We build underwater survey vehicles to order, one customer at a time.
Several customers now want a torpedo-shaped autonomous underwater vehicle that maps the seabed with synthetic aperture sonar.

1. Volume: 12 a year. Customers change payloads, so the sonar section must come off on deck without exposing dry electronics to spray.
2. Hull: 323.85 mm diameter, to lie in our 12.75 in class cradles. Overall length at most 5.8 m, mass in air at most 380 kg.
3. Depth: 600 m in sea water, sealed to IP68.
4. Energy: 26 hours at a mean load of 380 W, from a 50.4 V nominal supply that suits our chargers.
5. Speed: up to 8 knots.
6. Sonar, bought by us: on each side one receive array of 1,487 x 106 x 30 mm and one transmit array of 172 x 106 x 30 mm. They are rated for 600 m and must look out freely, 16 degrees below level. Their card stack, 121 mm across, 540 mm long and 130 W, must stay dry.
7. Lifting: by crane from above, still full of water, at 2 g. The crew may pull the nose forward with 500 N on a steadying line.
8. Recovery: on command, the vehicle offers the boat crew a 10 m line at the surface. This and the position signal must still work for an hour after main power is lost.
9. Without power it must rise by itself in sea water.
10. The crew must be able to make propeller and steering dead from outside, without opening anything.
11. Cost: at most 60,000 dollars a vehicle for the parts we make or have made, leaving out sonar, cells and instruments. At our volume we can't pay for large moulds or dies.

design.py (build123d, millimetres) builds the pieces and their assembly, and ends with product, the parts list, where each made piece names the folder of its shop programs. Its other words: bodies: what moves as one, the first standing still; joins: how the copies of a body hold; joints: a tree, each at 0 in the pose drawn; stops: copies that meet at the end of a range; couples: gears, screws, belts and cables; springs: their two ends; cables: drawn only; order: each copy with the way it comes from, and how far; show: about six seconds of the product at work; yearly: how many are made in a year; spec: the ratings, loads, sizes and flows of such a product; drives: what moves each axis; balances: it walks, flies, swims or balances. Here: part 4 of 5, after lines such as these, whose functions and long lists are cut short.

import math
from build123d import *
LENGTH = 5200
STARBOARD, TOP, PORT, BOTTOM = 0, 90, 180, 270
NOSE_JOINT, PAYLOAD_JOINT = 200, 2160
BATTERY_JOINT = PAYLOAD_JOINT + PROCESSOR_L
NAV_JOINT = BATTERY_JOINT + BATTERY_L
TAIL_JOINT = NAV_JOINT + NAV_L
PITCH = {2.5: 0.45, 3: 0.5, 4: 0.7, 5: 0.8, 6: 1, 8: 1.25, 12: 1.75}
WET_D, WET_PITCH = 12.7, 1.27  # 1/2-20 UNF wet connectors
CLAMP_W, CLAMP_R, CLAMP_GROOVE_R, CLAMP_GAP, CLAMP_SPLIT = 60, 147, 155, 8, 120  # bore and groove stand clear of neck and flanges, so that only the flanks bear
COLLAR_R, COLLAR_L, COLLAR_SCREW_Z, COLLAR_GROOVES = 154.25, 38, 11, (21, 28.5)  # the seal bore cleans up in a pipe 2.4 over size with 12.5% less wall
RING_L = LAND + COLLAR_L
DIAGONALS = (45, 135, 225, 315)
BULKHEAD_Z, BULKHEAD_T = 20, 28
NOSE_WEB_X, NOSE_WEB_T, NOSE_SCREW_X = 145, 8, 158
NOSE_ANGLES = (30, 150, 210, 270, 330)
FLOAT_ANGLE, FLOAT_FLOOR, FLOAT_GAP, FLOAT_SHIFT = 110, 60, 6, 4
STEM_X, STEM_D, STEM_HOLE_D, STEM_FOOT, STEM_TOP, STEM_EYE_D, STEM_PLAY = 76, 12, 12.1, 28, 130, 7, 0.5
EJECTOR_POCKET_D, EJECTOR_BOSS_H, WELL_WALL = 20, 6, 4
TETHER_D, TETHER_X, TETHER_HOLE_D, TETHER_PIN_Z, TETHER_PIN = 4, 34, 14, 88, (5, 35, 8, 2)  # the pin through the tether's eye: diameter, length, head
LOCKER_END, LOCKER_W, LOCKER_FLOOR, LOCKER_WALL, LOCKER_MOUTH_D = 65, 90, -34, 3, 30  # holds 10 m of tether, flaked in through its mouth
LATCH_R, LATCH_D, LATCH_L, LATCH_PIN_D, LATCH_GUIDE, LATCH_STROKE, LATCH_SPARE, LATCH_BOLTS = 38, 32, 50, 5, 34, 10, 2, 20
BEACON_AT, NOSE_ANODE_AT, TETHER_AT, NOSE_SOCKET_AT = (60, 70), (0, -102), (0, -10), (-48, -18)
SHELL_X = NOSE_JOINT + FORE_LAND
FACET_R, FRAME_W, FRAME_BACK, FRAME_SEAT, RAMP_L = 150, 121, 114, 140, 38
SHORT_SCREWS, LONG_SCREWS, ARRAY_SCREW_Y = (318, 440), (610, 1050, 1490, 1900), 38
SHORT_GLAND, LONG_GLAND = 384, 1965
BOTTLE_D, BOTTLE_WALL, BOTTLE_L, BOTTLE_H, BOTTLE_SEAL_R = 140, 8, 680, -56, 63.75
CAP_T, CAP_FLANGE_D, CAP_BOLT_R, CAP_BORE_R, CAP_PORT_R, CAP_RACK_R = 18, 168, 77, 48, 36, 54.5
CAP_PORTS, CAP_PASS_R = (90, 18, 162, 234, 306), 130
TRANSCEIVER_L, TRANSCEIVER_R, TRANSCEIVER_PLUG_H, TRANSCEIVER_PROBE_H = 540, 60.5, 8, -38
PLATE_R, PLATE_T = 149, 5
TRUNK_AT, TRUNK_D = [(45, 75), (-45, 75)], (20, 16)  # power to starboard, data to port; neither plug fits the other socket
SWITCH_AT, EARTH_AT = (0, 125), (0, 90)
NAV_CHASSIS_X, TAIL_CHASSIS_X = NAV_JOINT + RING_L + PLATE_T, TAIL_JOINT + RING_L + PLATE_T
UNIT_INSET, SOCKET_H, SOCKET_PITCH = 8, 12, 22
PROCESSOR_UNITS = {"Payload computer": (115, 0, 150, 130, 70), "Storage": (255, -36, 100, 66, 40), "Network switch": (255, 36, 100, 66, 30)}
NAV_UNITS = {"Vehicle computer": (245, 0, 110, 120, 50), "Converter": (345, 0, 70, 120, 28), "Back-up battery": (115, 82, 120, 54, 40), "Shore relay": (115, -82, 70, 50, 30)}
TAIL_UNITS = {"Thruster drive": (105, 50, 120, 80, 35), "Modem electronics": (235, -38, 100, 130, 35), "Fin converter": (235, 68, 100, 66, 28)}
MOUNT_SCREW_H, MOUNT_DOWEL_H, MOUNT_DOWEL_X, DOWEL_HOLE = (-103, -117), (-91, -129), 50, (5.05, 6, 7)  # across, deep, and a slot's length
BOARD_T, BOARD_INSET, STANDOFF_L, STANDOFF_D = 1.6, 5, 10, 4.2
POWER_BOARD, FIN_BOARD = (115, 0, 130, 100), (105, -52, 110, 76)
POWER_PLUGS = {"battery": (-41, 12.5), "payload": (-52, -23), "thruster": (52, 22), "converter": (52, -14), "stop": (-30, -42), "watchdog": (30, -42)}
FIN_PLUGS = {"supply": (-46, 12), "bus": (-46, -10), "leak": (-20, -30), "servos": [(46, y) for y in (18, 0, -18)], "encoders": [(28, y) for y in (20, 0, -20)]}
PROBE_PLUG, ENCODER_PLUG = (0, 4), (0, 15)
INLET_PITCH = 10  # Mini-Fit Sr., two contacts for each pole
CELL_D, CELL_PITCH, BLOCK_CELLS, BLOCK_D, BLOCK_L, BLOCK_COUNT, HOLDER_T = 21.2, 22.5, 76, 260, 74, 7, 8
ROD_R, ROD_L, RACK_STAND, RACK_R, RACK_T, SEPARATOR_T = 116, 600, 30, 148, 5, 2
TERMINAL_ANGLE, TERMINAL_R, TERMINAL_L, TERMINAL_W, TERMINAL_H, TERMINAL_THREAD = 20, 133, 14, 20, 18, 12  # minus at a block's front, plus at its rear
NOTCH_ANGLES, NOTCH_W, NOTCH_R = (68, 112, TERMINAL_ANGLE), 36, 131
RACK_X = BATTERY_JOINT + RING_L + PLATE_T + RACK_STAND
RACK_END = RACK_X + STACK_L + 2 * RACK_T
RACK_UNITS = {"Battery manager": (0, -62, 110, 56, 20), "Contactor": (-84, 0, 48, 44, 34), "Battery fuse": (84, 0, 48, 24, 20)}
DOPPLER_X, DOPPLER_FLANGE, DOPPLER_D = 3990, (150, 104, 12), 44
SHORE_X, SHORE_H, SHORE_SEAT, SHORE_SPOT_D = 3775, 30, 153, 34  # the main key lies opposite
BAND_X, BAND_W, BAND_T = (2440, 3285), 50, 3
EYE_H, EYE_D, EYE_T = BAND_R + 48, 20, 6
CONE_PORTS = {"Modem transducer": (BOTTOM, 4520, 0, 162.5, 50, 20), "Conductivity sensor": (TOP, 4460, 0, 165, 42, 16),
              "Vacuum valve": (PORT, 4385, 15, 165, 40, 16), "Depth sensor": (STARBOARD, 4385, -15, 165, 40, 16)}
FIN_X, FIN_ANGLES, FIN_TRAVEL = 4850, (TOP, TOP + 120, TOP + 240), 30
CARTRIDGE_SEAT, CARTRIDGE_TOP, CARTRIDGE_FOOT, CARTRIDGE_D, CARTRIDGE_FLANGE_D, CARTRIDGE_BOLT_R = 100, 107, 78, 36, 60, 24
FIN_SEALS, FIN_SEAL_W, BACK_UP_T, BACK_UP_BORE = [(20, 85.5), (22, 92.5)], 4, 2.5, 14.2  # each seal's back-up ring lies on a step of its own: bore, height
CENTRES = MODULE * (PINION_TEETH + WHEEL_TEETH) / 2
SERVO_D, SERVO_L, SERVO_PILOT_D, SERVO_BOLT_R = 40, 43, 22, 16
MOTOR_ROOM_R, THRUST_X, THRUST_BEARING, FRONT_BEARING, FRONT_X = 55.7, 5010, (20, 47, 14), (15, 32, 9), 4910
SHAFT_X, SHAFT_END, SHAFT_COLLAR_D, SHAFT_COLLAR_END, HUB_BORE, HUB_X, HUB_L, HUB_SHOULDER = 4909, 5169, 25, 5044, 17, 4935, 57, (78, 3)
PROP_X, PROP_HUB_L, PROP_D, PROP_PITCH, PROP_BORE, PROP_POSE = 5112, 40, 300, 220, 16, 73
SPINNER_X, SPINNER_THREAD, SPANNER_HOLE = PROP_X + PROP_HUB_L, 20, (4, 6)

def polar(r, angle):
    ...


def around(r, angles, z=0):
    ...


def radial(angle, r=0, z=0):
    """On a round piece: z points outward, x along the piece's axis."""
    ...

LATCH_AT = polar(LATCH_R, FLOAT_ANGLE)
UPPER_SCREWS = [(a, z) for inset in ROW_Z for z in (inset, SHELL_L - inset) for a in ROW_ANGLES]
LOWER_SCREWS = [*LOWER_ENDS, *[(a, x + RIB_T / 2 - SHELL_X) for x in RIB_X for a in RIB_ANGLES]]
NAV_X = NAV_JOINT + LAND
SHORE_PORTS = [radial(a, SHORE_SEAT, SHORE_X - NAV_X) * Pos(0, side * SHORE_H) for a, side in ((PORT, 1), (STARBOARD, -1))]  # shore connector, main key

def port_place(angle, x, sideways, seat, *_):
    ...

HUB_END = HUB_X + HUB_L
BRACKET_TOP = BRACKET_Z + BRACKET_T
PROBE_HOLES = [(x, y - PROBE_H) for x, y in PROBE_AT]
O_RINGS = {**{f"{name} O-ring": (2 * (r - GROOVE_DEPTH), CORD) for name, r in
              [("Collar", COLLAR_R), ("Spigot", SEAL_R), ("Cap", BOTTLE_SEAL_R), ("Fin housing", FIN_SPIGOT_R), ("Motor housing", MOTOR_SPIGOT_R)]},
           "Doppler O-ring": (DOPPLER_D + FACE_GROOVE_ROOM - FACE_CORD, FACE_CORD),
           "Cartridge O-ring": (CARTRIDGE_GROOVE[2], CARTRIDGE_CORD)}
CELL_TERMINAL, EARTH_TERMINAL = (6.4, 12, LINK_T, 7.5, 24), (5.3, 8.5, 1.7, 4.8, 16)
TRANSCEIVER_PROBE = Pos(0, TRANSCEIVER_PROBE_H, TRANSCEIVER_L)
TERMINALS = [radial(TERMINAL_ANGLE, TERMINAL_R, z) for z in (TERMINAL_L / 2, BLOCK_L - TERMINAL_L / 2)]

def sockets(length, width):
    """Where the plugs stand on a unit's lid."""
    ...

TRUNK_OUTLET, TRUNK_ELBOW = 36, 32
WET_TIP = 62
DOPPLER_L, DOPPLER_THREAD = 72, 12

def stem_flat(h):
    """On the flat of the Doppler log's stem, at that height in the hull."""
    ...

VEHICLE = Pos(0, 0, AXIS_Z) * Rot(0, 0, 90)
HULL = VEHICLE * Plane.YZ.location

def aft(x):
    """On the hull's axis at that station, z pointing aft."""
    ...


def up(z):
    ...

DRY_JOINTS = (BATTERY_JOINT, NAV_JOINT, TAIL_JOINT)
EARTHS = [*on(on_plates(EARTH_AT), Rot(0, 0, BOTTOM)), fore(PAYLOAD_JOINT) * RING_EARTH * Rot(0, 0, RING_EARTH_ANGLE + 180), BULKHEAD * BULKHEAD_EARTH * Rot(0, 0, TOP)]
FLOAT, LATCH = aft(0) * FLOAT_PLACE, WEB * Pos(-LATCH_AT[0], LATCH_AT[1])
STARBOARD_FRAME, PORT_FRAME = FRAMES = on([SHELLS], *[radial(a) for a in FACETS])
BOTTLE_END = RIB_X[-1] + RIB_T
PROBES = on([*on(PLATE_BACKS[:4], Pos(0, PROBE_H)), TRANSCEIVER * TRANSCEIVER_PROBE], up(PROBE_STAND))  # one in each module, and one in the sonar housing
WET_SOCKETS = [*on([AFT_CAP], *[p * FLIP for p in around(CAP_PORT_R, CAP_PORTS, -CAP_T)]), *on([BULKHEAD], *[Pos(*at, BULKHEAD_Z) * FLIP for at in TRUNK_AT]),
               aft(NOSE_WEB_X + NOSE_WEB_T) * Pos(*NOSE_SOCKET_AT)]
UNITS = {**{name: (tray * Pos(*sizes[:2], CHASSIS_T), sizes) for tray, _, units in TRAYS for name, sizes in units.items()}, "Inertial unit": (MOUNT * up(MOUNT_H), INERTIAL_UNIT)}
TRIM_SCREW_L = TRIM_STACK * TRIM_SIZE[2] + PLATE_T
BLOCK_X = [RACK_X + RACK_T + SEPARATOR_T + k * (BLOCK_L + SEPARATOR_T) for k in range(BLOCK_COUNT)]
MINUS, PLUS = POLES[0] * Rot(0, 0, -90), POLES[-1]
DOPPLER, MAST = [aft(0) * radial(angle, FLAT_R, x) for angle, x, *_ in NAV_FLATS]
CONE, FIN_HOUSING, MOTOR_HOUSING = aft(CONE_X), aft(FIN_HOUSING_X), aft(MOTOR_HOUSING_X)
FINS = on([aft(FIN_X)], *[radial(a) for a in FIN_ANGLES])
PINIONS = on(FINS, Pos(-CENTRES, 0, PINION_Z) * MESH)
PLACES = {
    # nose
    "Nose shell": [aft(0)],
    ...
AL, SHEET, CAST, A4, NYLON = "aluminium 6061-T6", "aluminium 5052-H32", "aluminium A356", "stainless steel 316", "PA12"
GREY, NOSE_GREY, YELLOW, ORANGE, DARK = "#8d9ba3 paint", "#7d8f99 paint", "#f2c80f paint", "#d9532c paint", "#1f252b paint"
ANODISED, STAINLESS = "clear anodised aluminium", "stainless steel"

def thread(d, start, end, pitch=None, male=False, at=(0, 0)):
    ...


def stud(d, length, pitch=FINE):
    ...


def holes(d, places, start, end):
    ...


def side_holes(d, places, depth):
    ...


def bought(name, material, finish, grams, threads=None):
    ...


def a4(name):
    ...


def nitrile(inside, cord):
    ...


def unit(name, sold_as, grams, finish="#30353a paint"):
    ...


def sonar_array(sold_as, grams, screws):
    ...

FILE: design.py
# Rings and seal bores over 280 across pass the lathe's swing, and are routed in full circles
# Threads, countersinks and the anodes' seats are masked against anodising and paint, so that its screws bond the pieces of a module
MADE = {
    "Nose shell": (NYLON, NOSE_GREY), "Nose frame": (AL, ANODISED), "Hoop": (A4, STAINLESS), "Float": ("foam", NOSE_GREY.replace("paint", "foam")), "Float stem": (A4, STAINLESS),
    "Payload fore ring": (AL, ANODISED), "Payload aft ring": (AL, ANODISED), "Upper shell": (SHEET, YELLOW), "Lower shell": (SHEET, YELLOW),
    "Port array frame": (AL, YELLOW), "Starboard array frame": (AL, YELLOW), "Rib": (AL, ANODISED), "Payload deck": (SHEET, ANODISED),
    "Buoyancy block": ("foam", "#e8e2d0 foam"), "Keel block": ("foam", "#e8e2d0 foam"), "Sonar housing": (AL, ANODISED), "Sonar fore cap": (AL, ANODISED), "Sonar aft cap": (AL, ANODISED),
    "Pressure bulkhead": (AL, GREY), "Spigot ring": (AL, GREY), "Socket ring": (AL, GREY), "Module plate": (SHEET, ANODISED),
    "Processor hull": (AL, GREY), "Battery hull": (AL, GREY), "Navigation hull": (AL, GREY),
    "Processor chassis": (SHEET, ANODISED), "Navigation chassis": (SHEET, ANODISED), "Tail chassis": (SHEET, ANODISED),
    "Rack plate": (SHEET, ANODISED), "Cell separator": ("acetal (POM)", "white plastic"),
    "Port cover": (SHEET, DARK), "Antenna fairing": (NYLON, ORANGE.replace("paint", "plastic")), "Lifting band": (A4, DARK), "Band lug": (A4, DARK),
    "Tail cone": (CAST, GREY), "Fin housing": (AL, GREY), "Motor housing": (AL, GREY),
    "Fin": (NYLON, GREY), "Fin shaft": (A4, STAINLESS), "Fin cartridge": (AL, ANODISED), "Fin gland": (AL, ANODISED),
    "Fin sector": ("alloy steel 42CrMo4", "blackened steel"), "Pinion": ("alloy steel 42CrMo4", "blackened steel"), "Servo bracket": (AL, ANODISED), "Servo carrier": (SHEET, ANODISED),
    "Rotor hub": (AL, "aluminium"), "Propeller shaft": (A4, STAINLESS), "Bearing retainer": (AL, ANODISED), "End shield": (AL, ANODISED),
    "Propeller": (CAST, DARK), "Spinner": (AL, DARK),
    "Power board": ("FR4", "green"), "Fin board": ("FR4", "green"), "Encoder board": ("FR4", "green"), "Leak probe": ("FR4", "green"),
    "Inertial mount": (AL, ANODISED), "Cell link": ("copper", "tin"), "Thrust washer": (A4, STAINLESS), "Float spring": ("stainless steel 304", STAINLESS),
}
THRUSTER = "frameless brushless motor 115 x 50, bore 72, 48 V, wound for 1400 rpm, 8.2 N m, Hall sensors"
SERVO = "brushless servo gear motor 40 mm, 24 V 20 W, 100:1, 2.2 N m, 5 N m peak, with encoder and driver"
SOLENOID = "pressure-proof pull solenoid 24 V 40 W, 25% duty, 10 mm stroke, 15 N, spring return"
THRUST = "angular contact ball bearing 7204 B, 20 x 47 x 14, for paired mounting"
FACE_SEAL = "balanced mechanical face seal 20 x 35, EN 12756, silicon carbide on carbon, 80 bar, 10 m/s"
BUSH = "flanged plain bush 14 x 16 x 8, flange 22, PTFE-lined bronze"
STANDARD = {
    "ISO4762 M2.5x8": ["Encoder screw, thread lock"], "ISO4762 M3x10": ["Probe screw", "Servo screw, thread lock"], "ISO4762 M3x6": ["Board screw"],
    "ISO4762 M4x10": ["Unit screw, thread lock", "Rack screw, nylon patch"], "ISO4762 M4x12": ["Transceiver screw"], "ISO4762 M4x16": ["Latch screw"], "ISO4762 M4x20": ["Inertial screw, thread lock"],
    "ISO4762 M5x8": ["Chassis screw, thread lock", "Earth screw, thread lock"], "ISO4762 M5x12": ["Doppler screw", "Bracket screw, thread lock", "Carrier screw, thread lock"], "ISO4762 M5x16": ["Array screw", "Retainer screw, thread lock", "Shield screw, thread lock"],
    "ISO4762 M5x25": ["Hoop screw, thread lock"], "ISO4762 M5x30": ["Flange screw"],
    "ISO4762 M6x12": ["Pole screw"], "ISO4762 M6x16": ["Plate screw, thread lock"], "ISO4762 M6x20": ["Frame screw", "Anode screw"], "ISO4762 M6x25": ["Mount screw, thread lock"], "ISO4762 M6x30": ["Clamp bolt"], "ISO4762 M6x100": ["Foam bolt"],
    "ISO4762 M8x30": ["Band bolt, thread lock"],
    "ISO10642 M4x16": ["Cartridge screw, thread lock"], "ISO10642 M4x12": ["Deck screw", "Cover screw, thread lock"], "ISO10642 M5x12": ["Mast screw, thread lock"], "ISO10642 M5x16": ["Shell screw, thread lock", "Rib screw", "Cap screw", "Fin screw, thread lock"], "ISO10642 M6x20": ["Collar screw"],
    "ISO4032 M12": ["Hoop nut"], "ISO7040 M12": ["Hoop lock nut"], "ISO7040 M8": ["Lock nut"], "ROD M8x600": ["Tie rod"],
    "ISO2338 5x12": ["Joint key", "Mount dowel"], "ISO2338 5x40": ["Drive pin"], "CLINCH M6": ["Deck nut"], "STANDOFF M3x10": ["Standoff"],
}
PIECES = {
    **{name: {"folder": name.lower().replace(" ", "_"), "material": material, "finish": finish} for name, (material, finish) in MADE.items()},
    "Payload clamp half": {"folder": "clamp_half", "material": AL, "finish": DARK},
    "Hull clamp half": {"folder": "clamp_half", "material": AL, "finish": GREY},
    **{name: a4(size) for size, names in STANDARD.items() for name in names},
    **{name: nitrile(*size) for name, size in O_RINGS.items()},
    "Trim screw": a4(f"ISO4762 M5x{TRIM_SCREW_L}"),
    "Encoder spacer": bought("round spacer M2.5 x 1.5, bore 2.7, outside 5, nylon", "pa6", "natural white nylon", 0.03),
    "Encoder magnet": bought("diametrically magnetised disc magnet 6 x 2.5, N35H", "neodymium", "nickel", 0.5),
    "Stop pin": bought("hardened dowel pin 4 m6 x 14, steel, ISO 8734", "hardened steel", "ground steel", 1.4),
    "Pinion pin": bought("coiled spring pin ISO 8748 3 x 18, heavy duty", "spring steel", "oiled spring steel", 0.7),
    "Hoop sleeve": bought("knurled compression limiter M5, 10 x 10, A4", A4, STAINLESS, 4.5),
    "Rib grommet": bought("rubber grommet for a 30 mm hole, 30 x 26, 12 mm panel", "rubber EPDM", "black rubber", 4),
    "Band liner": bought("ribbed clamp liner 50 x 3, EPDM, cut 1020 long", "rubber EPDM", "black rubber", 170),
    "Tether pin": bought("clevis pin ISO 2341 A 5 x 35, A4", A4, STAINLESS, 6),
    "Cell terminal": bought("tubular crimp lug 16 mm2, hole 6.4, tinned copper", "tinned copper", "tin", 4.9),
    "Earth terminal": bought("tubular crimp lug 4 mm2, hole 5.3, tinned copper", "tinned copper", "tin", 1.5),
    "Pole washer": bought("conical spring washer DIN 6796 M6, 14 x 1.5, 4 kN", "spring steel", "zinc steel", 1.4),
    "Port plug": bought("blanking plug M16 x 1.5, with O-ring", "titanium", "titanium", 20, stud(16, 12)),
    "Front bearing inner ring": {"bought": "BEARING 6002"},
    "Front bearing outer ring": {"bought": "BEARING 6002"},
    "Thrust bearing inner ring": bought(THRUST, "bearing steel 100Cr6", "steel", 35),
    "Thrust bearing outer ring": bought(THRUST, "bearing steel 100Cr6", "steel", 75),
    "Bearing nut": bought("self-locking bearing nut KM4, M20 x 1", "steel C45", "blackened steel", 19, [thread(20, 0, 6, 1)]),
    "Rotor key": bought("parallel key DIN6885 A 5 x 5 x 25, steel C45", "steel C45", "bright steel", 4.7),
    "Rotor circlip": {**bought("shaft circlip DIN 471 17 x 1, groove 16.2 x 1.1", "spring steel", "blackened spring steel", 0.8), "flexible": True},
    "Sector pin": bought("coiled spring pin ISO 8748 4 x 20, heavy duty", "spring steel", "oiled spring steel", 1.3),
    **{f"{side} bush": bought(BUSH, "bronze with a PTFE lining", "bronze", 4.5) for side in ("Inner", "Outer")},
    "Probe spacer": bought("round spacer M3 x 4, bore 3.2, outside 6, nylon", "pa6", "natural white nylon", 0.1),
    "Rack spacer": bought("aluminium spacer sleeve 8.4 x 16 x 30", "aluminium", "aluminium", 11.8),
    "Foam washer": bought("penny washer M6, 25 x 1.5, A4", A4, STAINLESS, 5.4),
    **{f"{side} fin seal": bought(f"spring-loaded rotary lip seal 14 x {d} x 4, PTFE, 150 bar", "PTFE", "black plastic", 1.2) for side, (d, _) in zip(("Inner", "Outer"), FIN_SEALS)},
    **{f"{side} back-up ring": bought(f"back-up ring 14.2 x {d} x 2.5, PEEK", "PEEK", "#c9b896 plastic", 0.6) for side, (d, _) in zip(("Inner", "Outer"), FIN_SEALS)},
    "Shaft seal": bought("spring-loaded rotary lip seal 20 x 28 x 5, PTFE, 150 bar", "PTFE", "black plastic", 2.5),
    "Face seal seat": bought(FACE_SEAL, "silicon carbide", "#30353a plastic", 19),
    "Face seal head": bought(FACE_SEAL, A4, STAINLESS, 75),
    "Thruster stator": bought(THRUSTER, "laminated silicon steel", "steel", 1097),
    "Thruster windings": bought(THRUSTER, "copper, potted", "copper", 370),
    "Thruster rotor": bought(THRUSTER, "steel ring with neodymium magnets", "nickel", 683),
    "Fin servo": bought(SERVO, "aluminium", "#30353a paint", 230, holes(3, around(SERVO_BOLT_R, DIAGONALS), 0, -7)),
    "Fin servo output": bought(SERVO, "steel", "steel", 18),
    "Latch solenoid": bought(SOLENOID, "titanium", "titanium", 210, holes(4, [Pos(side * LATCH_BOLTS / 2, 0) for side in (-1, 1)], 0, 10)),
    "Latch pin": bought(SOLENOID, A4, STAINLESS, 6),
    "Trim weight": bought("coated lead trim slab 140 x 38 x 10, two steel-sleeved holes", "lead", "#5a6066 paint", 595),
    "Anode": bought("zinc disc anode 50 x 20", "zinc", "zinc", 255),
    "Locator beacon": bought("sealed, self-contained underwater locator beacon 37.5 kHz, M8 stud", "aluminium", "#d9532c paint", 190, stud(8, NOSE_WEB_T, PITCH[8])),
    "Long sonar array": sonar_array("synthetic aperture sonar receive array 1487 x 106, potted, 600 m", 10000, LONG_SCREWS),
    "Port short sonar array": sonar_array("sonar transmit array 172 x 106, port, potted, 600 m", 1900, SHORT_SCREWS),
    "Starboard short sonar array": sonar_array("sonar transmit array 172 x 106, starboard, potted, 600 m", 1900, SHORT_SCREWS),
    "Sonar transceiver": bought("sonar transceiver card stack 48 V 130 W, conduction cooled, with wedge locks", "FR4 and aluminium", "green", 4700,
                                holes(3, [TRANSCEIVER_PROBE * Pos(*at) for at in PROBE_HOLES], TRANSCEIVER_L, TRANSCEIVER_L - 5)),
    "Wet socket": bought("wet-mateable bulkhead connector 1/2-20, 13 contacts, with O-ring", "titanium", "titanium", 40, [*stud(WET_D, 13, WET_PITCH), thread(16, 22, 11, WET_PITCH, True)]),
    "Wet plug": bought("wet-mateable cable plug, 13 contacts, with locking sleeve", "neoprene and acetal", "#b3261e plastic", 20, [thread(16, 11, 22, WET_PITCH)]),
    "Power socket": bought("keyed circular panel socket M20 x 1.5, 60 V 80 A", "aluminium", "nickel", 35, [*stud(TRUNK_D[0], PLATE_T + 2), thread(22, 18, 7, 1, True)]),
    "Power plug": bought("keyed circular right-angle plug with M22 coupling ring, 60 V 80 A", "aluminium", "#30353a paint", 55, [thread(22, 7, 18, 1)]),
    "Data socket": bought("keyed circular panel socket M16 x 1.5, 19 contacts, 60 V 5 A", "aluminium", "nickel", 24, [*stud(TRUNK_D[1], PLATE_T + 2), thread(18, 18, 7, 1, True)]),
    "Data plug": bought("keyed circular right-angle plug with M18 coupling ring, 19 contacts, 60 V 5 A", "aluminium", "#30353a paint", 38, [thread(18, 7, 18, 1)]),
    "Vacuum valve": bought("vacuum, purge and relief valve M16 x 1.5 with cap and O-ring", A4, STAINLESS, 55, stud(16, 12)),
    "Depth sensor": bought("pressure sensor 100 bar, M16 x 1.5, with O-ring", "titanium", "titanium", 40, stud(16, 12)),
    "Shore connector": bought("wet-mateable shore connector M20 x 1.5, power and Ethernet, with cap and O-ring", "titanium", "#30353a paint", 70, stud(20, 12)),
    "Main key": bought("wet-mateable key socket M20 x 1.5 with its shorting plug, 60 V 5 A, with O-ring", "titanium", "#b3261e plastic", 70, stud(20, 12)),
    "Conductivity sensor": bought("conductivity and temperature sensor 24 V, M16 x 1.5, with O-ring", "titanium", "#30353a paint", 200, stud(16, 14)),
    "Modem transducer": bought("acoustic modem transducer 10 kHz, M20 x 1.5, with O-ring", "piezoceramic in polyurethane", "black rubber", 1500, stud(20, 14)),
    "Antenna": bought("potted antenna for satellite data, positioning and wireless LAN with strobe, M16 x 1.5, with O-ring", "epoxy", "white plastic", 220, stud(16, 14)),
    "Doppler log": bought("phased-array Doppler velocity log 300 kHz, 24 V 6 W, 600 m", "titanium and polyurethane", "black rubber", 1200, side_holes(6, [stem_flat(h) for h in MOUNT_SCREW_H], DOPPLER_THREAD)),
    "Magnetic stop switch": bought("magnetic proximity switch M8, normally closed, 60 V", "brass", "nickel", 14, stud(8, PLATE_T + 3, 1)),
    "Cell block": bought("lithium-ion battery block 2S38P 21700, 7.2 V 209 Ah, with protection and thermistors", "lithium-ion cells in flame-retardant holders", "#2f6fb0 plastic", 5900, side_holes(6, TERMINALS, TERMINAL_THREAD)),
    "Battery manager": bought("battery management unit 14S with precharge, key input and isolated CAN", "PC V0", "black plastic", 160),
    "Contactor": bought("sealed DC contactor 60 V 100 A, coil 48 V", "PBT-GF30 V0", "black plastic", 190),
    "Battery fuse": bought("bolted fuse 80 V 70 A in its holder", "PBT-GF30 V0", "#b3261e plastic", 45),
    "Payload computer": unit("Payload computer", "embedded payload computer 48 V 35 W, conduction cooled", 1900),
    "Storage": unit("Storage", "solid-state storage 16 TB, 12 V 6 W", 380),
    "Network switch": unit("Network switch", "gigabit Ethernet switch 48 V 4 W", 260),
    "Inertial unit": unit("Inertial unit", "fibre-optic inertial navigation unit 24 V 12 W", 2600, "#3a5f8a paint"),
    "Vehicle computer": unit("Vehicle computer", "vehicle computer 24 V 15 W with watchdog and radios", 900),
    "Converter": unit("Converter", "isolated DC converter 48 V to 24 V 150 W", 450, ANODISED),
    "Back-up battery": unit("Back-up battery", "lithium-ion back-up battery 24 V 2 Ah, with charger, change-over, protection and thermistor", 420),
    "Shore relay": unit("Shore relay", "sealed DC relay 60 V 50 A, normally open, coil 24 V", 150),
    "Fin converter": unit("Fin converter", "isolated DC converter 48 V to 24 V 100 W", 260, ANODISED),
    "Thruster drive": unit("Thruster drive", "three-phase servo drive 60 V 45 A, 90 A peak, supply current limit, Hall inputs, isolated CAN", 520, ANODISED),
    "Modem electronics": unit("Modem electronics", "acoustic modem electronics 24 V 8 W", 560),
}
PIECES["Propeller shaft"]["threads"] = [thread(20, HUB_END - SHAFT_X, THRUST_X - SHAFT_X, 1, True), thread(12, SHAFT_END - SHAFT_X, SPINNER_X - SHAFT_X, male=True)]
PIECES["Spinner"]["threads"] = [thread(12, 0, SPINNER_THREAD)]

# ---------------------------------------------------------------- joins and motion
NOSE, SONAR, PROCESSOR = (-20, NOSE_JOINT - 10), (NOSE_JOINT - 10, PAYLOAD_JOINT - 30), (PAYLOAD_JOINT - 30, BATTERY_JOINT - 30)
BATTERY, NAVIGATION, TAIL = (BATTERY_JOINT - 30, NAV_JOINT - 30), (NAV_JOINT - 30, TAIL_JOINT - 30), (TAIL_JOINT - 30, LENGTH)
FIN_NAMES = ("upper", "port", "starboard")
AFT, FORE, ABOVE, BELOW = [0, 1, 0], [0, -1, 0], [0, 0, 1], [0, 0, -1]


def copies(name, span=(-20, LENGTH)):
    """The copies of a piece between two stations, or those of the given numbers."""
    return [f"{name}-{k}" for k, place in enumerate(PLACES[name], 1) if (k in span if isinstance(span, (list, range)) else span[0] <= round(place.position.Y) <= span[1])]


def share(name, k, of):
    """The numbers of the copies that belong to the k-th of so many like groups."""
    count = len(PLACES[name]) // of
    return range(k * count + 1, (k + 1) * count + 1)


def spot(place):
    return [round(v, 3) + 0 for v in place.position]


def heading(place, way=1):
    return [round(way * v, 6) + 0 for v in place.z_axis.direction]


def pairs(piece, host, kind):
    """Joins each copy of a piece to the copy of its host that it shares a place with."""
    hosts = len(PLACES[host])
    return [[copy, f"{host}-{k + 1}", kind] for k in range(hosts) for copy in copies(piece, share(piece, k, hosts))]


BODIES = {
    "hull": [],
    "propeller": [copy for name in ("Propeller shaft", "Rotor hub", "Rotor key", "Rotor circlip", "Thruster rotor", "Thrust bearing inner ring", "Front bearing inner ring",
                                    "Bearing nut", "Face seal head", "Thrust washer", "Drive pin", "Propeller", "Spinner") for copy in copies(name)],
    **{f"{side} fin": [f"{name}-{k}" for name in ("Fin", "Fin screw, thread lock", "Fin shaft", "Fin sector", "Sector pin", "Encoder magnet")] for k, side in enumerate(FIN_NAMES, 1)},
    **{f"{side} pinion": [f"{name}-{k}" for name in ("Pinion", "Pinion pin", "Fin servo output")] for k, side in enumerate(FIN_NAMES, 1)},
    "latch pin": ["Latch pin-1"],
    "float": ["Float-1", "Float stem-1", "Tether pin-1"],
}
JOINS = [
    ["Float stem-1", "Float-1", "glue"], ["Tether pin-1", "Float-1", "glue"], ["Hoop sleeve-1", "Nose shell-1", "glue"], *pairs("Keel block", "Lower shell", "glue"),
    *pairs("Deck nut", "Payload deck", "press"), *pairs("Mount dowel", "Inertial mount", "press"),
    *[[key, ring, "press"] for key, ring in zip(copies("Joint key"), ["Payload fore ring-1", "Pressure bulkhead-1", *copies("Spigot ring")])],
    *[[standoff, "Navigation chassis-1" if k < 4 else "Tail chassis-1", "press"] for k, standoff in enumerate(copies("Standoff"))],
    *pairs("Band lug", "Lifting band", "weld"),  # TIG, full penetration
    *pairs("Band liner", "Lifting band", "glue"), ["Band liner-1", "Processor hull-1", "clamp"], ["Band liner-2", "Battery hull-1", "clamp"],
    *[join for name in ("Fin gland", "Inner bush", "Inner fin seal", "Outer fin seal", "Stop pin") for join in pairs(name, "Fin cartridge", "press")], *pairs("Outer bush", "Fin gland", "press"),
    *pairs("Sector pin", "Fin shaft", "press"), *pairs("Sector pin", "Fin sector", "press"), *pairs("Pinion pin", "Pinion", "press"), *pairs("Pinion pin", "Fin servo output", "press"),
    *pairs("Encoder magnet", "Fin shaft", "glue"),
    ["Thruster stator-1", "Motor housing-1", "glue"], ["Thruster rotor-1", "Rotor hub-1", "glue"], ["Shaft seal-1", "Motor housing-1", "press"], ["Face seal seat-1", "Motor housing-1", "press"],
    *[join for name in ("Thrust bearing inner ring", "Front bearing inner ring", "Rotor key", "Face seal head", "Drive pin") for join in pairs(name, "Propeller shaft", "press")],
]
JOINTS = [
    {"name": "propeller", "type": "hinge", "on": "hull", "moves": "propeller", "at": spot(aft(PROP_X)), "axis": AFT},
    *[{"name": f"{side} fin", "type": "hinge", "on": "hull", "moves": f"{side} fin", "at": spot(fin * up(CARTRIDGE_SEAT)), "axis": heading(fin), "range": [-FIN_TRAVEL, FIN_TRAVEL]}
      for side, fin in zip(FIN_NAMES, FINS)],
    *[{"name": f"{side} pinion", "type": "hinge", "on": "hull", "moves": f"{side} pinion", "at": spot(pinion), "axis": heading(pinion)} for side, pinion in zip(FIN_NAMES, PINIONS)],
    {"name": "latch", "type": "slide", "on": "hull", "moves": "latch pin", "at": spot(LATCH * up(LATCH_L)), "axis": AFT, "range": [0, LATCH_STROKE]},
    {"name": "float", "type": "slide", "on": "hull", "moves": "float", "at": spot(FLOAT * Pos(STEM_X, 0, FLOAT_FLOOR)), "axis": heading(FLOAT), "range": [0, 120],
     "after": {"latch": LATCH_STROKE}, "comes_out": True, "holds_by": ["Latch pin-1", "Float stem-1"]},
]

# ---------------------------------------------------------------- order of assembly
def put(name, way=None, travel=0, span=(-20, LENGTH)):
    """One step: a group, a list of copies, or the copies of a piece, all from one side."""
    names = name if isinstance(name, list) else [name] if name[0] == "@" else copies(name, span)
    return [{"put": names, **({"from": way, "travel": travel} if way else {})}]


def fit(name, travel, span=(-20, LENGTH), way=1):
    """Steps that bring each copy in along its own axis."""
    sides = {}
    for copy in copies(name, span):
        sides.setdefault(tuple(heading(PLACES[name][int(copy.rpartition("-")[2]) - 1], way)), []).append(copy)
    return [step for side, names in sides.items() for step in put(names, list(side), travel)]


def group(name, *parts):
    return [{"group": name, "steps": [step for part in parts for step in part]}]


def probe_steps(span):
    return [step for name in ("Probe spacer", "Leak probe", "Probe screw") for step in fit(name, 15, span)]


def earth_steps(span):
    return [*fit("Earth terminal", 15, span), *fit("Earth screw, thread lock", 15, span)]


def plug_steps(span):
    """What is reached through a module's open joints: trim, and the plugs of the service loops."""
    slabs = [step for slab in copies("Trim weight", span) for step in fit("Trim weight", 120, [int(slab.rpartition("-")[2])])]
    return [*slabs, *fit("Trim screw", 60, span), *fit("Power plug", 60, span), *fit("Data plug", 60, span)]


def ring_steps(ring, joint, way):
    """A sealed ring with its O-rings, key, plate, sockets and probe; way is +1 where its collar points aft."""
    near = (joint - 20, joint + RING_L + 20) if way > 0 else (joint - RING_L - 20, joint - 20)
    collar, face = (AFT, FORE) if way > 0 else (FORE, AFT)
    steps = [*put(ring, span=(joint, joint)), *put("Collar O-ring", collar, 30, near)]
    if way > 0:
        steps += [*put("Spigot O-ring", face, 30, near), *put("Joint key", face, 15, near)]
    if ring != "Pressure bulkhead":
        steps += [*put("Module plate", collar, 20, near), *fit("Plate screw, thread lock", 20, near), *fit("Power socket", 20, near), *fit("Data socket", 20, near), *probe_steps(near)]
    return [*steps, *earth_steps(near)]


def tray_steps(name, units, span, board=None):
    """A chassis goes on its ring bare, and is loaded there."""
    steps = [*put(name, AFT, 50), *fit("Chassis screw, thread lock", 60, span)]
    if board:
        steps += [*put("Standoff", BELOW, 15, span), *put(board, ABOVE, 150), *fit("Board screw", 150, span)]
    steps += [*put([f"{unit}-1" for unit in units], ABOVE, 160), *fit("Unit screw, thread lock", 60, span)]
    return steps


def fin_groups(k):
    one = lambda name, travel, way=1: fit(name, travel, share(name, k, 3), way)
    return [
        *group(f"cartridge {k + 1}", put("Fin cartridge", span=[k + 1]), one("Inner bush", 15), one("Stop pin", 15, -1),
               *[one(name, 25) for name in ("Inner back-up ring", "Inner fin seal", "Outer back-up ring", "Outer fin seal", "Fin gland", "Outer bush")], one("Cartridge O-ring", 20, -1)),
        *group(f"fin shaft {k + 1}", put("Fin shaft", span=[k + 1]), one("Encoder magnet", 5)),
        *group(f"fin drive {k + 1}", put("Servo bracket", span=[k + 1]), put([f"Fin servo-{k + 1}", f"Fin servo output-{k + 1}"], heading(FINS[k], -1), 40), one("Servo screw, thread lock", 15),
               one("Pinion", 25), one("Pinion pin", 22), one("Encoder spacer", 5), one("Encoder board", 10), one("Encoder screw, thread lock", 10)),
    ]


def clamp_steps(joint):
    name = "Hull clamp half" if joint in DRY_JOINTS else "Payload clamp half"
    sides = [heading(HULL * radial(CLAMP_SPLIT + 90), way) for way in (1, -1)]
    return [*[step for half, side in zip(copies(name, (joint, joint)), sides) for step in put([half], side, 180)], *fit("Clamp bolt", 70, (joint - 30, joint + 30))]


def array_steps(side, k):
    """A frame is screwed to rings and ribs bare; then its arrays go in, and are screwed from inside."""
    out, mine = heading(FRAMES[k]), lambda name: share(name, k, 2)
    return [*put(f"{side} array frame", out, 70), *fit("Frame screw", 40, mine("Frame screw")), *fit("Rib screw", 50, mine("Rib screw")),
            *put([f"Long sonar array-{k + 1}", f"{side} short sonar array-1"], out, 60), *fit("Array screw", 20, mine("Array screw"))]


LOWER = range(len(NOSE_ANGLES) + 1, len(NOSE_ANGLES) + len(LOWER_SCREWS) + 1)
UPPER = range(LOWER.stop, LOWER.stop + len(UPPER_SCREWS))
ORDER = [
    # thruster
    *group("shaft", put("Propeller shaft"), *[put([f"Thrust bearing inner ring-{k}", f"Thrust bearing outer ring-{k}"], FORE, 140) for k in (2, 1)], put("Bearing nut", FORE, 110), fit("Rotor key", 10)),
    *group("rotor", put("Rotor hub"), put("Thruster rotor", FORE, 60)),
    *group("thruster", put("Motor housing"), put("@shaft", FORE, 290), put("Bearing retainer", FORE, 130), fit("Retainer screw, thread lock", 130),
           put(["Thruster stator-1", "Thruster windings-1"], FORE, 110), put("@rotor", FORE, 110), put("Rotor circlip", FORE, 50),
           put(["Front bearing inner ring-1", "Front bearing outer ring-1"], FORE, 40), put("End shield", FORE, 40), fit("Shield screw, thread lock", 20),
           put("Shaft seal", AFT, 110), put(["Face seal seat-1", "Face seal head-1"], AFT, 110), put("Motor housing O-ring", FORE, 30)),
    # fin drives
    *[step for k in range(3) for step in fin_groups(k)],
    *group("servo carrier", put("Servo carrier"), *[put(f"@fin drive {k}", AFT, 100) for k in (1, 2, 3)], fit("Bracket screw, thread lock", 15)),
    *group("fin housing", put("Fin housing"), *[put(f"@cartridge {k + 1}", heading(fin), 60) for k, fin in enumerate(FINS)], fit("Cartridge screw, thread lock", 30),
           put("Fin sector", FORE, 150), *[put(f"@fin shaft {k + 1}", heading(fin), 70) for k, fin in enumerate(FINS)], put("Sector pin", AFT, 100),
           put("@servo carrier", FORE, 160), fit("Carrier screw, thread lock", 70), put("Fin housing O-ring", FORE, 30)),
    # tail
    *group("tail ring", ring_steps("Spigot ring", TAIL_JOINT, 1), tray_steps("Tail chassis", TAIL_UNITS, TAIL, "Fin board")),
    *group("tail", put("Tail cone"), *[fit(name, 30, TAIL) for name in (*CONE_PORTS, "Anode", "Anode screw")], put("@fin housing", AFT, 50), put("@thruster", AFT, 60),
           put("@tail ring", FORE, 350), fit("Collar screw", 25, TAIL)),
    # navigation module
    *group("navigation fore ring", ring_steps("Spigot ring", NAV_JOINT, 1), fit("Magnetic stop switch", 15), tray_steps("Navigation chassis", NAV_UNITS, NAVIGATION, "Power board")),
    *group("navigation aft ring", ring_steps("Socket ring", TAIL_JOINT, -1)),
    *group("inertial unit", put("Inertial mount"), fit("Mount dowel", 15), put("Inertial unit", ABOVE, 20), fit("Inertial screw, thread lock", 25)),
    # the hull's fittings go into the empty tube, and are plugged through its aft mouth before the inertial unit and the aft ring shut it
    *group("navigation module", put("Navigation hull"), *[fit(name, 20) for name in ("Port plug", "Doppler O-ring", "Antenna", "Shore connector", "Main key")], fit("Doppler log", 90), fit("Doppler screw", 20),
           put("@navigation fore ring", FORE, 450), put("@inertial unit", AFT, 220), fit("Mount screw, thread lock", 140), put("@navigation aft ring", AFT, 60), fit("Collar screw", 25, NAVIGATION),
           *[put("Port cover", heading(HULL * radial(angle)), 30, [k]) for k, angle in enumerate((PORT, STARBOARD), 1)], fit("Cover screw, thread lock", 15),
           fit("Antenna fairing", 250), fit("Mast screw, thread lock", 15)),
    # lifting bands
    *[step for k in range(2) for step in group(f"band {k + 1}", put("Lifting band", span=[k + 1]), *[put([lug], AFT, 60) for lug in copies("Band lug", share("Band lug", k, 2))], put("Band liner", AFT, 60, [k + 1]))],
    # battery module
    *group("battery rack", ring_steps("Spigot ring", BATTERY_JOINT, 1), put("Tie rod", AFT, 30), put("Lock nut", FORE, 110, (BATTERY_JOINT, RACK_X)), put("Rack spacer", AFT, ROD_L),
           put("Rack plate", AFT, ROD_L, [1]), *[put(name, AFT, ROD_L, [k]) for k in range(1, BLOCK_COUNT + 2) for name in ("Cell separator", "Cell block") if copies(name, [k])],
           put("Rack plate", AFT, 30, [2]), put("Lock nut", AFT, 20, (RACK_X, NAV_JOINT)), put([f"{name}-1" for name in RACK_UNITS], AFT, 20), fit("Rack screw, nylon patch", 15),
           *[fit(name, 25) for name in ("Cell link", "Cell terminal", "Pole washer", "Pole screw")]),
    *group("battery aft ring", ring_steps("Socket ring", NAV_JOINT, -1)),
    *group("battery module", put("Battery hull"), put("@battery rack", FORE, 670), put("@battery aft ring", AFT, 60), fit("Collar screw", 25, BATTERY), put("@band 2", AFT, 190)),
    # processor module
    *group("bulkhead", ring_steps("Pressure bulkhead", PAYLOAD_JOINT, 1), *[fit(name, 60, PROCESSOR) for name in ("Wet socket", "Anode", "Anode screw")],
           tray_steps("Processor chassis", PROCESSOR_UNITS, PROCESSOR)),
    *group("processor aft ring", ring_steps("Socket ring", BATTERY_JOINT, -1)),
    *group("processor module", put("Processor hull"), put("@bulkhead", FORE, 340), put("@processor aft ring", AFT, 60), fit("Collar screw", 25, PROCESSOR), put("@band 1", AFT, 220)),
    # sonar module
    *group("transceiver", put("Sonar fore cap"), put("Cap O-ring", AFT, 30, [1, 2]), fit("Vacuum valve", 20, SONAR), put("Sonar transceiver", AFT, 20), fit("Transceiver screw", 15), probe_steps(SONAR)),
    *group("sonar cap", put("Sonar aft cap"), put("Cap O-ring", FORE, 30, [3, 4]), fit("Wet socket", 20, SONAR)),

    *group("sonar housing", put("Sonar housing"), put("@transceiver", FORE, 590), put("@sonar cap", AFT, 50), fit("Cap screw", 20)),
    *group("payload aft ring", put("Payload aft ring"), earth_steps(SONAR)),
    *group("deck", put("Payload deck"), put("Deck nut", BELOW, 10)),
    *group("sonar module", put("Lower shell"), put("Rib", ABOVE, 100), fit("Rib grommet", 20), put("Payload fore ring", FORE, 50), put("@payload aft ring", AFT, 60), fit("Shell screw, thread lock", 20, LOWER),
           array_steps("Starboard", 0), array_steps("Port", 1), put("@sonar housing", AFT, 1060), fit("Flange screw", 40), fit("Wet plug", 20, SONAR), put("Joint key", FORE, 15, [1]),
           put("Keel block", ABOVE, 200), put("@deck", ABOVE, 150), fit("Deck screw", 15), put("Buoyancy block", ABOVE, 150), fit("Foam washer", 50), fit("Foam bolt", 140), put("Upper shell", ABOVE, 150), fit("Shell screw, thread lock", 20, UPPER)),
    # nose
    *group("float", put("Float"), fit("Float stem", 80, way=-1), fit("Tether pin", 40)),
    *group("nose shell", put("Nose shell"), fit("Hoop sleeve", 15), put("Hoop", FORE, 190), put("Hoop nut", AFT, 40), fit("Float spring", 110), put("@float", heading(FLOAT), 150)),
    *group("nose", put("Nose frame"), put(["Latch solenoid-1", "Latch pin-1"], FORE, 20), fit("Latch screw", 60),
           *[fit(name, 30, NOSE) for name in ("Locator beacon", "Anode", "Anode screw", "Wet socket")],
           put("@nose shell", FORE, 130), put("Hoop lock nut", AFT, 60), fit("Shell screw, thread lock", 20, NOSE), fit("Hoop screw, thread lock", 25), fit("Wet plug", 20, NOSE)),
    # the modules are plugged and clamped on a cradle
    *put("@battery module"),
    *plug_steps(BATTERY),
    *group("plugged navigation module", put("@navigation module"), plug_steps(NAVIGATION)), *put("@plugged navigation module", AFT, 40), *clamp_steps(NAV_JOINT),
    *group("plugged tail", put("@tail"), plug_steps(TAIL)), *put("@plugged tail", AFT, 40), *clamp_steps(TAIL_JOINT),
    *group("plugged processor module", put("@processor module"), plug_steps(PROCESSOR), fit("Wet plug", 60, PROCESSOR)), *put("@plugged processor module", FORE, 40), *clamp_steps(BATTERY_JOINT),
    *put("@sonar module", FORE, 60), *clamp_steps(PAYLOAD_JOINT), *put("@nose", FORE, 40), *clamp_steps(NOSE_JOINT),
    *fit("Band bolt, thread lock", 60),
    *fit("Fin", 110), *fit("Fin screw, thread lock", 20), *put("Thrust washer", AFT, 70), *fit("Drive pin", 45), *put("Propeller", AFT, 70), *put("Spinner", AFT, 25),
]

# ---------------------------------------------------------------- cables; points are (station, sideways, height)
RED, BLACK, BLUE, GREY_LEAD, EARTH = "#b3261e rubber", "black rubber", "#2456a6 plastic", "#8a8f94 plastic", "#5f9e2f plastic"


def point(place):
    return tuple((VEHICLE.inverse() * place).position)


def node(at, way, body="hull"):
    place = VEHICLE * Plane(at, z_dir=way).location
    return [body, spot(place), heading(place)]


def cable(d, finish, *way):
    """Straight runs between the points, with bends of four diameters' radius, or of a point's fourth number."""
    bends, way = [p[3] if len(p) > 3 else 4 * d for p in way[1:]], [Vector(p[:3]) for p in way]
    through = [node(way[0], way[1] - way[0])]
    for a, b, c, bend in zip(way, way[1:], way[2:], bends):
        room = min((b - a).length * (0.95 if a is way[0] else 0.49), (c - b).length * (0.95 if c is way[-1] else 0.49))
        cut = min(bend * math.tan(math.radians((b - a).get_angle(c - b)) / 2) + 1, room)
        through += [node(b - (b - a).normalized() * cut, b - a), node(b + (c - b).normalized() * cut, c - b)]
    return {"d": d, "finish": finish, "through": [*through, node(way[-1], way[-1] - way[-2])]}


def rope(d, finish, *way):
    way = [Vector(p) for p in way]
    return {"d": d, "finish": finish, "through": [node(b, (c - b).normalized() + (b - a).normalized() if a is not b and b is not c else c - a)
                                                  for a, b, c in zip([way[0], *way], way, [*way[1:], way[-1]])]}


def pair(d, *way):
    """Plus and minus, side by side."""
    return [cable(d, finish, *[(x, y + side * (d / 2 + 0.2), *rest) for x, y, *rest in way]) for side, finish in ((1, RED), (-1, BLACK))]


def slack(x, y, h, r, lead):
    """An upright turn of slack in a lead that runs aft at that height; it ends so far to starboard of where it began."""
    return [(x + i * r, y + k * lead / 3, h + j * r, r) for k, (i, j) in enumerate(((1, 0), (1, 2), (-1, 2), (-1, 0)))]


def wound(x, lead, r, start, end, h=0):
    """A turn round an axis along the hull, from one angle on to another."""
    count = round((end - start) / 45)
    return [(x + k * lead / count, y, h + z, r) for k in range(count + 1) for y, z in [polar(r, start + (end - start) * k / count)]]


def coiled(k, a, b):
    """The k-th turn of slack in the tail cone, between runs along the hull at a and b: the tail's chassis is plugged before it goes in."""
    x, start = COIL_X + k * COIL_PITCH, math.degrees(math.atan2(a[1], a[0])) + 60
    sweep = (math.degrees(math.atan2(b[1], b[0])) - 60 - start - 150) % 360 + 150
    return [(x + COIL_PITCH, *a), *wound(x + COIL_PITCH, -COIL_PITCH, COIL_R, start, start + sweep), (x, *b)]


def spare(y, h, lead):
    """A turn of slack in a lead that runs forward from the processor's aft plate, and leaves the turn at that place."""
    return [(SPARE_X + 2 * SPARE_R, y + lead, h), *slack(SPARE_X, y, h, SPARE_R, lead)[::-1]]


def bight(x, side):
    """Slack across the hull behind the battery, at that station, in a lead to the socket on that side (+1 is starboard)."""
    return [(x, side * y, h, r) for _, y, h, r in wound(x, 0, BIGHT_R, 135, 360, BIGHT_H)]


def plug(name, k):
    place, (_, _, length, width, height) = UNITS[name]
    return point(place * Pos(*sockets(length, width)[k], height + SOCKET_H))


def header(board, at):
    return point(PLACES[board][0] * Pos(*at, BOARD_T))


def rise(p, h):
    return p[0], p[1], h


def arch(a, b, h, *between):
    """Up from one plug, along at that height, and down into another."""
    return a, rise(a, h), *between, rise(b, h), b


def trunk(joint, way, side):
    """The inner end of a trunk socket, on the plate aft of that joint (way +1) or ahead of it."""
    return joint + way * (RING_L + 12), *TRUNK_AT[side]


def wet(k, out=0):
    return point(WET_SOCKETS[k] * up(WET_TIP + out))


def array_cable(k, gland, run, port, *between):
    """In from an array's gland, and so far aft behind its frame."""
    return cable(6, BLACK, *[point(FRAMES[k] * Pos(gland - SHELL_X + x, 0, FRAME_BACK - inward)) for x, inward in ((0, 8), (0, 27), *[(run, 27)] * bool(run))], *between, wet(port))


def fin_cables(k):
    """From a servo and its encoder, through the carrier's way beside it, to the fin board."""
    at = lambda *p: point(FINS[k] * Pos(*p))
    lane = lambda turn, start, to, h: (*coiled(turn, at(*start)[1:], (to[1], h)), rise(to, h), to)
    servo, encoder = header("Fin board", FIN_PLUGS["servos"][k]), header("Fin board", FIN_PLUGS["encoders"][k])
    return [cable(4, BLACK, at(-CENTRES, SERVO_D / 2, 30), at(-CENTRES, 52, 22), *lane(2 * k, (0, 52, 22), servo, 22)),
            cable(3, GREY_LEAD, at(*ENCODER_PLUG, BRACKET_TOP + 4.5), at(0, 34, BRACKET_TOP + 4.5), at(-25, 54, 40), *lane(2 * k + 1, (0, 54, 40), encoder, 32))]


def probe(k):
    return point(PROBES[k] * Pos(*PROBE_PLUG, BOARD_T))


def lug(terminal, sizes, out=0):
    """Where the wire leaves a ring terminal, or so far beyond."""
    return point(terminal * Pos(sizes[4] + out, 0, sizes[3] / 2))


def bond(a, b, *between):
    return cable(4, EARTH, lug(EARTHS[a], EARTH_TERMINAL), lug(EARTHS[a], EARTH_TERMINAL, 20), *between, lug(EARTHS[b], EARTH_TERMINAL, 20), lug(EARTHS[b], EARTH_TERMINAL))


POWER, DATA = 0, 1
COIL_X, COIL_PITCH, COIL_R = 4630, 9, 92
SPARE_X, SPARE_R, BIGHT_R, BIGHT_H = 2440, 26, 32, 42
LOOP_X, LOOP_H = RING_L - TRUNK_OUTLET, -80
WAY_Y, WAY_H = polar(NOTCH_R + 9, NOTCH_ANGLES[0])
PROCESSOR_AFT, BATTERY_FORE, BATTERY_AFT, NAV_FORE, NAV_AFT, TAIL_FORE = [[trunk(joint, way, side) for side in (POWER, DATA)] for joint in DRY_JOINTS for way in (-1, 1)]
BULKHEAD_PORTS = [(PAYLOAD_JOINT + BULKHEAD_Z + 13, *at) for at in TRUNK_AT]
MANAGER, CONTACTOR, FUSE = [(RACK_END + sizes[4] - 6, *sizes[:2]) for sizes in RACK_UNITS.values()]
POWER_AT = {name: header("Power board", at) for name, at in POWER_PLUGS.items()}
INLET = point(PLACES["Power board"][0] * Pos(-POWER_BOARD[2] / 2, POWER_PLUGS["battery"][1], BOARD_T + 5))
PORT_ENDS = {name: point(CONE * port_place(*port) * up(-14 if port[4] > 40 else -12)) for name, port in CONE_PORTS.items()}
TETHER = [point(FLOAT * Pos(*p)) for p in [(TETHER_X, 0, TETHER_PIN_Z - TETHER_PIN[0] / 2), (TETHER_X, 0, FLOAT_FLOOR - 2 * WELL_WALL),
                                           *[(TETHER_X + 4 + x, y, 38 - k) for k in range(53) for x, y in [polar(18, 60 * k)]], (LOCKER_END - 8, 0, LOCKER_FLOOR + 12), (LOCKER_END + 12, 0, LOCKER_FLOOR + 12)]]
TRANSCEIVER_END = BOTTLE_END - BOTTLE_L + COLLAR_L + TRANSCEIVER_L
BLOCK_PLUG, LOOM = polar(BLOCK_D / 2, 116), polar(NOTCH_R + 9, 116)
SHORE_END, KEY_END = [point(aft(NAV_X) * port * up(-12)) for port in SHORE_PORTS]
LINE_END = [(894, -612, -230), (1415, -469, -185), (1900, -290, -70), (2230, -165, 120), (2410, -50, 208)]

# Battery bus, 50.4 V from the cell blocks (42 to 58.8 V), 48 A at most: bolted links, 16 mm2 leads, a 70 A fuse and the contactor; the 80 A power trunk to the power board.
# The board's inlet has two 50 A contacts for each pole, each with an 8 AWG lead.
# The battery manager lives on the cells, reads each block by a lead chained from block to block, and holds the contactor while the main key is in.
# The shore connector reaches the bus through the shore relay, which only the charger's pilot closes: its pins are dead at sea.
# Thruster rail, 50.4 V 30 A behind a 40 A fuse, switched on the power board: power trunk to the thruster drive and the fin converter; three phases and the Hall lead to the stator.
# The drive is set to draw 28 A at most: that is 8 knots (1.16 kW) on a flat battery, and the peak torque up to 250 rpm; the fins take the other 2 A.
# Payload rail, 50.4 V 14 A (17 A on a flat battery) behind a 20 A fuse: power trunk forward to payload computer, network switch and the bulkhead's two 325 W ports; port 1 feeds sonar and arrays.
# Hotel rail, 24 V 6 A from the converter, through the back-up battery: vehicle computer, inertial unit, Doppler log, antenna and, in the data trunk, modem and latch.
# If the contactor drops, the back-up battery keeps computer, antenna, strobe, modem and latch for two hours; the vehicle floats up by itself.
# The latch's solenoid hangs on two spare contacts of port 2, which a relay output of the vehicle computer switches.
# The fin board feeds and commands the three servos, and reads their encoders and the tail's leak probe; the nearest computer, manager or transceiver reads the other four.
# Stop: a magnet held over the stop switch, or the computer's watchdog, drops the power board's self-holding relay, and with it thruster and fins.
# They stay dead until the operator arms them again; beacon and strobe stay on. With the main key drawn, the whole vehicle is dead.
# A bonding lead crosses each joint but that of the nose, which has an anode of its own.
# Leads are tied to the chassis's slots every 120 mm, and the ties are left out
CABLES = [
    rope(8, RED, (BAND_X[0] - 4, 0, EYE_H), *LINE_END[::-1], (560, -580, -228), (441, -436, -212), (346, -248, -100), (205, -180, 73), (75, -110, 155), (26, -40, 136), (15.5, 0, 126), (4, 11.5, 121),
         (-8.5, 0, 117), (8, -34, 115), (67, -135, 106), (205, -190, -17), (362, -321, -170), (442, -516, -226), (560, -615, -231), *[(x, y - 11, h) for x, y, h in LINE_END], (BAND_X[0] + 5, 0, EYE_H)),
    {"d": TETHER_D, "finish": ORANGE.replace("paint", "cord"), "through": [node(Vector(TETHER[0]), Vector(TETHER[1]) - Vector(TETHER[0]), "float"),
                                                                         *rope(TETHER_D, BLACK, *TETHER[1:], (NOSE_WEB_X - 10, *TETHER_AT), (NOSE_WEB_X + NOSE_WEB_T, *TETHER_AT))["through"]]},
    # flooded sonar module
    *[array_cable(k, SHORT_GLAND, 60, port, (SHORT_GLAND + 200, side * 92, 6), (LONG_GLAND - 15, side * 92, 6), (LONG_GLAND - 15, *wet(port)[1:])) for k, side, port in ((0, 1, 2), (1, -1, 1))],
    *[array_cable(k, LONG_GLAND, 0, port, (LONG_GLAND + 5, *wet(port)[1:])) for k, port in ((0, 3), (1, 4))],
    cable(8, BLACK, wet(0), wet(0, 80), (2045, -40, -100), (2045, 70, -70), wet(5, 65), wet(5)),
    cable(5, BLACK, wet(6), wet(6, 40), (2085, -25, -80), (2065, -105, -45), (2020, -99, -3), (SHORT_GLAND + 140, -99, -3), (SHORT_GLAND, -88, 12), (275, -88, 12), (268, 60, 45), (255, 60, -70),
          wet(7, 40), wet(7)),
    cable(4, BLACK, point(WET_SOCKETS[7] * up(-13)), (NOSE_WEB_X - 27, *NOSE_SOCKET_AT), (NOSE_WEB_X - 27, NOSE_SOCKET_AT[0], 30), (NOSE_WEB_X - 27, LATCH_AT[0] - LATCH_D / 2, LATCH_AT[1])),
    bond(6, 7, (PAYLOAD_JOINT - 90, 78, -84), (PAYLOAD_JOINT - 20, 70, -20)),
    # in the sonar housing, with a turn of slack: the leads are plugged before the aft cap goes in
    *[cable(4, BLACK, (TRANSCEIVER_END + TRANSCEIVER_PLUG_H, y, BOTTLE_H + h), *wound(TRANSCEIVER_END + 26, 60, CAP_PORT_R, a, a + 360, BOTTLE_H), (BOTTLE_END + CAP_T - 13, y, BOTTLE_H + h))
      for a in CAP_PORTS for y, h in [polar(CAP_PORT_R, a)]],
    cable(2, GREY_LEAD, probe(4), (TRANSCEIVER_END + 17, *probe(4)[1:]), (TRANSCEIVER_END + 17, 0, BOTTLE_H), (TRANSCEIVER_END, 0, BOTTLE_H)),
    # service loops and bonding leads in the three dry joints
    *[cable(d, finish, (x - LOOP_X, y, h - TRUNK_ELBOW), (x - LOOP_X, y, LOOP_H), (x + LOOP_X, y, LOOP_H), (x + LOOP_X, y, h - TRUNK_ELBOW))
      for x in DRY_JOINTS for (y, h), d, finish in zip(TRUNK_AT, (12, 9), (RED, BLUE))],
    *[bond(k, k + 3, (x + LOOP_X, 0, 20), (x + LOOP_X, 0, LOOP_H), (x - LOOP_X, 0, LOOP_H), (x - LOOP_X, 0, 20)) for k, x in enumerate(DRY_JOINTS)],
    # processor module; the leads to its aft plate have slack, and are plugged before that ring goes in
    *pair(4, PROCESSOR_AFT[POWER], *spare(45, 75, 10), BULKHEAD_PORTS[POWER]),
    cable(5, RED, PROCESSOR_AFT[POWER], *spare(18, 84, 6), (2380, 18, 84), (2300, -45, 88), (2240, -45, 75), BULKHEAD_PORTS[DATA]),
    cable(3, GREY_LEAD, PROCESSOR_AFT[DATA], *spare(-52, 68, -4), (2250, -45, 68), (*BULKHEAD_PORTS[DATA][:2], 71)),
    cable(3, GREY_LEAD, probe(3), (2505, *probe(3)[1:]), (2505, -112, -70), (2490, -112, 45), rise(plug("Payload computer", 0), 50), plug("Payload computer", 0)),
    cable(4, RED, PROCESSOR_AFT[POWER], *spare(33, 62, 5), rise(plug("Payload computer", 3), 62), plug("Payload computer", 3)),
    cable(3, RED, PROCESSOR_AFT[POWER], (2490, 66, 62), (2430, 66, 62), (2430, 66, 20), rise(plug("Network switch", 1), 20), plug("Network switch", 1)),
    cable(5, BLUE, PROCESSOR_AFT[DATA], (2420, -8, 70), (2420, 0, 18), rise(plug("Network switch", 0), 18), plug("Network switch", 0)),
    cable(5, BLUE, *arch(plug("Payload computer", 2), plug("Network switch", 0), 56)),
    cable(5, GREY_LEAD, *arch(plug("Payload computer", 0), plug("Storage", 0), 58)),
    cable(5, BLUE, plug("Payload computer", 1), rise(plug("Payload computer", 1), 70), (2250, 45, 70), (BULKHEAD_PORTS[POWER][0], 45, 70.5)),
    # battery module, likewise
    *[cable(4, finish, BATTERY_FORE[POWER], (RACK_X - 20, y, WAY_H), (x, y, WAY_H), *bight(x, 1), BATTERY_AFT[POWER])
      for finish, x, y in ((BLACK, RACK_END + 28, WAY_Y + 4.8), (RED, RACK_END + 33, WAY_Y + 9.2))],
    cable(5, BLUE, BATTERY_FORE[DATA], (RACK_X - 20, -WAY_Y, WAY_H), (RACK_END + 38, -WAY_Y, WAY_H), *bight(RACK_END + 38, -1), BATTERY_AFT[DATA]),
    cable(7, BLACK, lug(MINUS, CELL_TERMINAL), (BLOCK_X[0] + TERMINAL_L / 2, *polar(143, 42)), (BLOCK_X[0] + TERMINAL_L / 2, WAY_Y - 8, WAY_H + 3),
          (RACK_END + 22, WAY_Y - 8, WAY_H + 3), *bight(RACK_END + 22, 1), BATTERY_AFT[POWER]),
    cable(7, RED, lug(PLUS, CELL_TERMINAL), lug(PLUS, CELL_TERMINAL, 34), (RACK_END + 44, FUSE[1] + 12, 0), (FUSE[0] + 6, FUSE[1] + 12, 0)),
    cable(7, RED, (FUSE[0], FUSE[1] - 24, 0), (FUSE[0], CONTACTOR[1] + 24, 0)),
    cable(7, RED, (FUSE[0], CONTACTOR[1], 22), (FUSE[0] + 8, CONTACTOR[1], 95), (FUSE[0], -BIGHT_R, 95), *bight(FUSE[0], 1)[1:], BATTERY_AFT[POWER]),
    cable(3, GREY_LEAD, (MANAGER[0], -55, MANAGER[2] + 15), (MANAGER[0], CONTACTOR[1], MANAGER[2] + 15), (MANAGER[0], CONTACTOR[1], -22)),
    cable(4, BLUE, (MANAGER[0] + 6, -30, MANAGER[2]), (MANAGER[0] + 30, -30, MANAGER[2]), (MANAGER[0] + 30, 30, MANAGER[2]), (MANAGER[0] + 30, 30, 0), (MANAGER[0] + 30, -45, 0),
          BATTERY_AFT[DATA]),
    *[cable(2, GREY_LEAD, (a + HOLDER_T - 2, *BLOCK_PLUG), (a + HOLDER_T - 2, *LOOM), (b + 2, *LOOM), (b + 2, *BLOCK_PLUG)) for a, b in zip(BLOCK_X, BLOCK_X[1:])],
    cable(2, GREY_LEAD, (BLOCK_X[-1] + HOLDER_T - 2, *BLOCK_PLUG), (BLOCK_X[-1] + HOLDER_T - 2, *LOOM), (RACK_END + 14, *LOOM), (RACK_END + 6, -38, 70), (RACK_END + 6, -38, MANAGER[2] + 28)),
    cable(3, GREY_LEAD, probe(0), (RACK_X - 10, *probe(0)[1:]), (RACK_X - 10, -30, 60), (RACK_X - 10, -WAY_Y + 9, WAY_H + 3), (RACK_END + 12, -WAY_Y + 9, WAY_H + 3), (RACK_END + 6, -30, 70),
          (RACK_END + 6, -30, MANAGER[2] + 28)),
    # navigation module; the leads to its aft plate have a turn of slack, and are plugged before that ring goes in
    *[cable(6, finish, NAV_FORE[POWER], (NAV_CHASSIS_X + 18, y, 50), (NAV_CHASSIS_X + 18, y, INLET[2]), (INLET[0], y, INLET[2]))
      for k, finish in enumerate((BLACK, BLACK, RED, RED)) for y in [INLET[1] + (k - 1.5) * INLET_PITCH]],
    *pair(4, POWER_AT["payload"], rise(POWER_AT["payload"], 55), NAV_FORE[POWER]),
    *pair(6, POWER_AT["thruster"], rise(POWER_AT["thruster"], 40), *slack(3850, 30, 40, 36, 15), (3900, 45, 40), (3920, 45, 92), (4030, 55, 92), NAV_AFT[POWER]),
    *pair(3, *arch(POWER_AT["converter"], plug("Converter", 1), 30)),
    cable(3, GREY_LEAD, (NAV_CHASSIS_X + 18, *SWITCH_AT), rise(POWER_AT["stop"], 110), POWER_AT["stop"]),
    cable(3, GREY_LEAD, *arch(POWER_AT["watchdog"], plug("Vehicle computer", 0), 50)),
    cable(4, RED, *arch(plug("Converter", 3), plug("Back-up battery", 1), 36)),
    cable(4, RED, *arch(plug("Back-up battery", 0), plug("Vehicle computer", 3), 44)),
    cable(5, GREY_LEAD, plug("Vehicle computer", 3), rise(plug("Vehicle computer", 3), 35), *slack(3862, 66, 35, 32, 8), (3905, 78, 35), (3935, 78, 84), rise(plug("Inertial unit", 3), 96), plug("Inertial unit", 3)),
    cable(5, BLUE, NAV_FORE[DATA], (3640, -45, 75), rise(plug("Vehicle computer", 1), 60), plug("Vehicle computer", 1)),
    cable(6, BLUE, plug("Vehicle computer", 0), rise(plug("Vehicle computer", 0), 40), *slack(3860, -38, 40, 34, -8), (3900, -46, 40), (3920, -46, 92), (4030, -55, 92), NAV_AFT[DATA]),
    cable(4, BLACK, point(MAST * up(-14)), point(MAST * up(-45)), (3890, 0, 112), rise(plug("Vehicle computer", 2), 60), plug("Vehicle computer", 2)),
    cable(4, BLACK, point(DOPPLER * up(-DOPPLER_L)), (DOPPLER_X, 0, -71), (DOPPLER_X, -85, -71), (DOPPLER_X, -85, 102), rise(plug("Inertial unit", 1), 102), plug("Inertial unit", 1)),
    cable(7, RED, SHORE_END, (SHORE_X, -100, SHORE_H), (SHORE_X - 40, -88, 75), rise(plug("Shore relay", 0), 75), plug("Shore relay", 0)),
    cable(7, RED, plug("Shore relay", 1), rise(plug("Shore relay", 1), 55), (3590, 35, 75), NAV_FORE[POWER]),
    cable(5, BLUE, SHORE_END, (SHORE_X, -105, SHORE_H), (SHORE_X, -70, 70), rise(plug("Vehicle computer", 1), 70), plug("Vehicle computer", 1)),
    cable(4, GREY_LEAD, KEY_END, (SHORE_X, 105, SHORE_H), (SHORE_X - 20, 85, 70), rise(plug("Back-up battery", 0), 70), plug("Back-up battery", 0)),
    cable(3, GREY_LEAD, plug("Back-up battery", 0), rise(plug("Back-up battery", 0), 100), (3580, -35, 90), NAV_FORE[DATA]),
    cable(3, GREY_LEAD, probe(1), (NAV_CHASSIS_X + 20, *probe(1)[1:]), (NAV_CHASSIS_X + 4, -100, -75), (NAV_CHASSIS_X + 4, -100, 10), (3660, -98, 60), rise(plug("Vehicle computer", 0), 50),
          plug("Vehicle computer", 0)),
    # tail
    *pair(6, TAIL_FORE[POWER], (4350, 45, 75), rise(plug("Thruster drive", 2), 60), plug("Thruster drive", 2)),
    *pair(3, TAIL_FORE[POWER], (4340, 62, 88), rise(plug("Fin converter", 1), 60), plug("Fin converter", 1)),
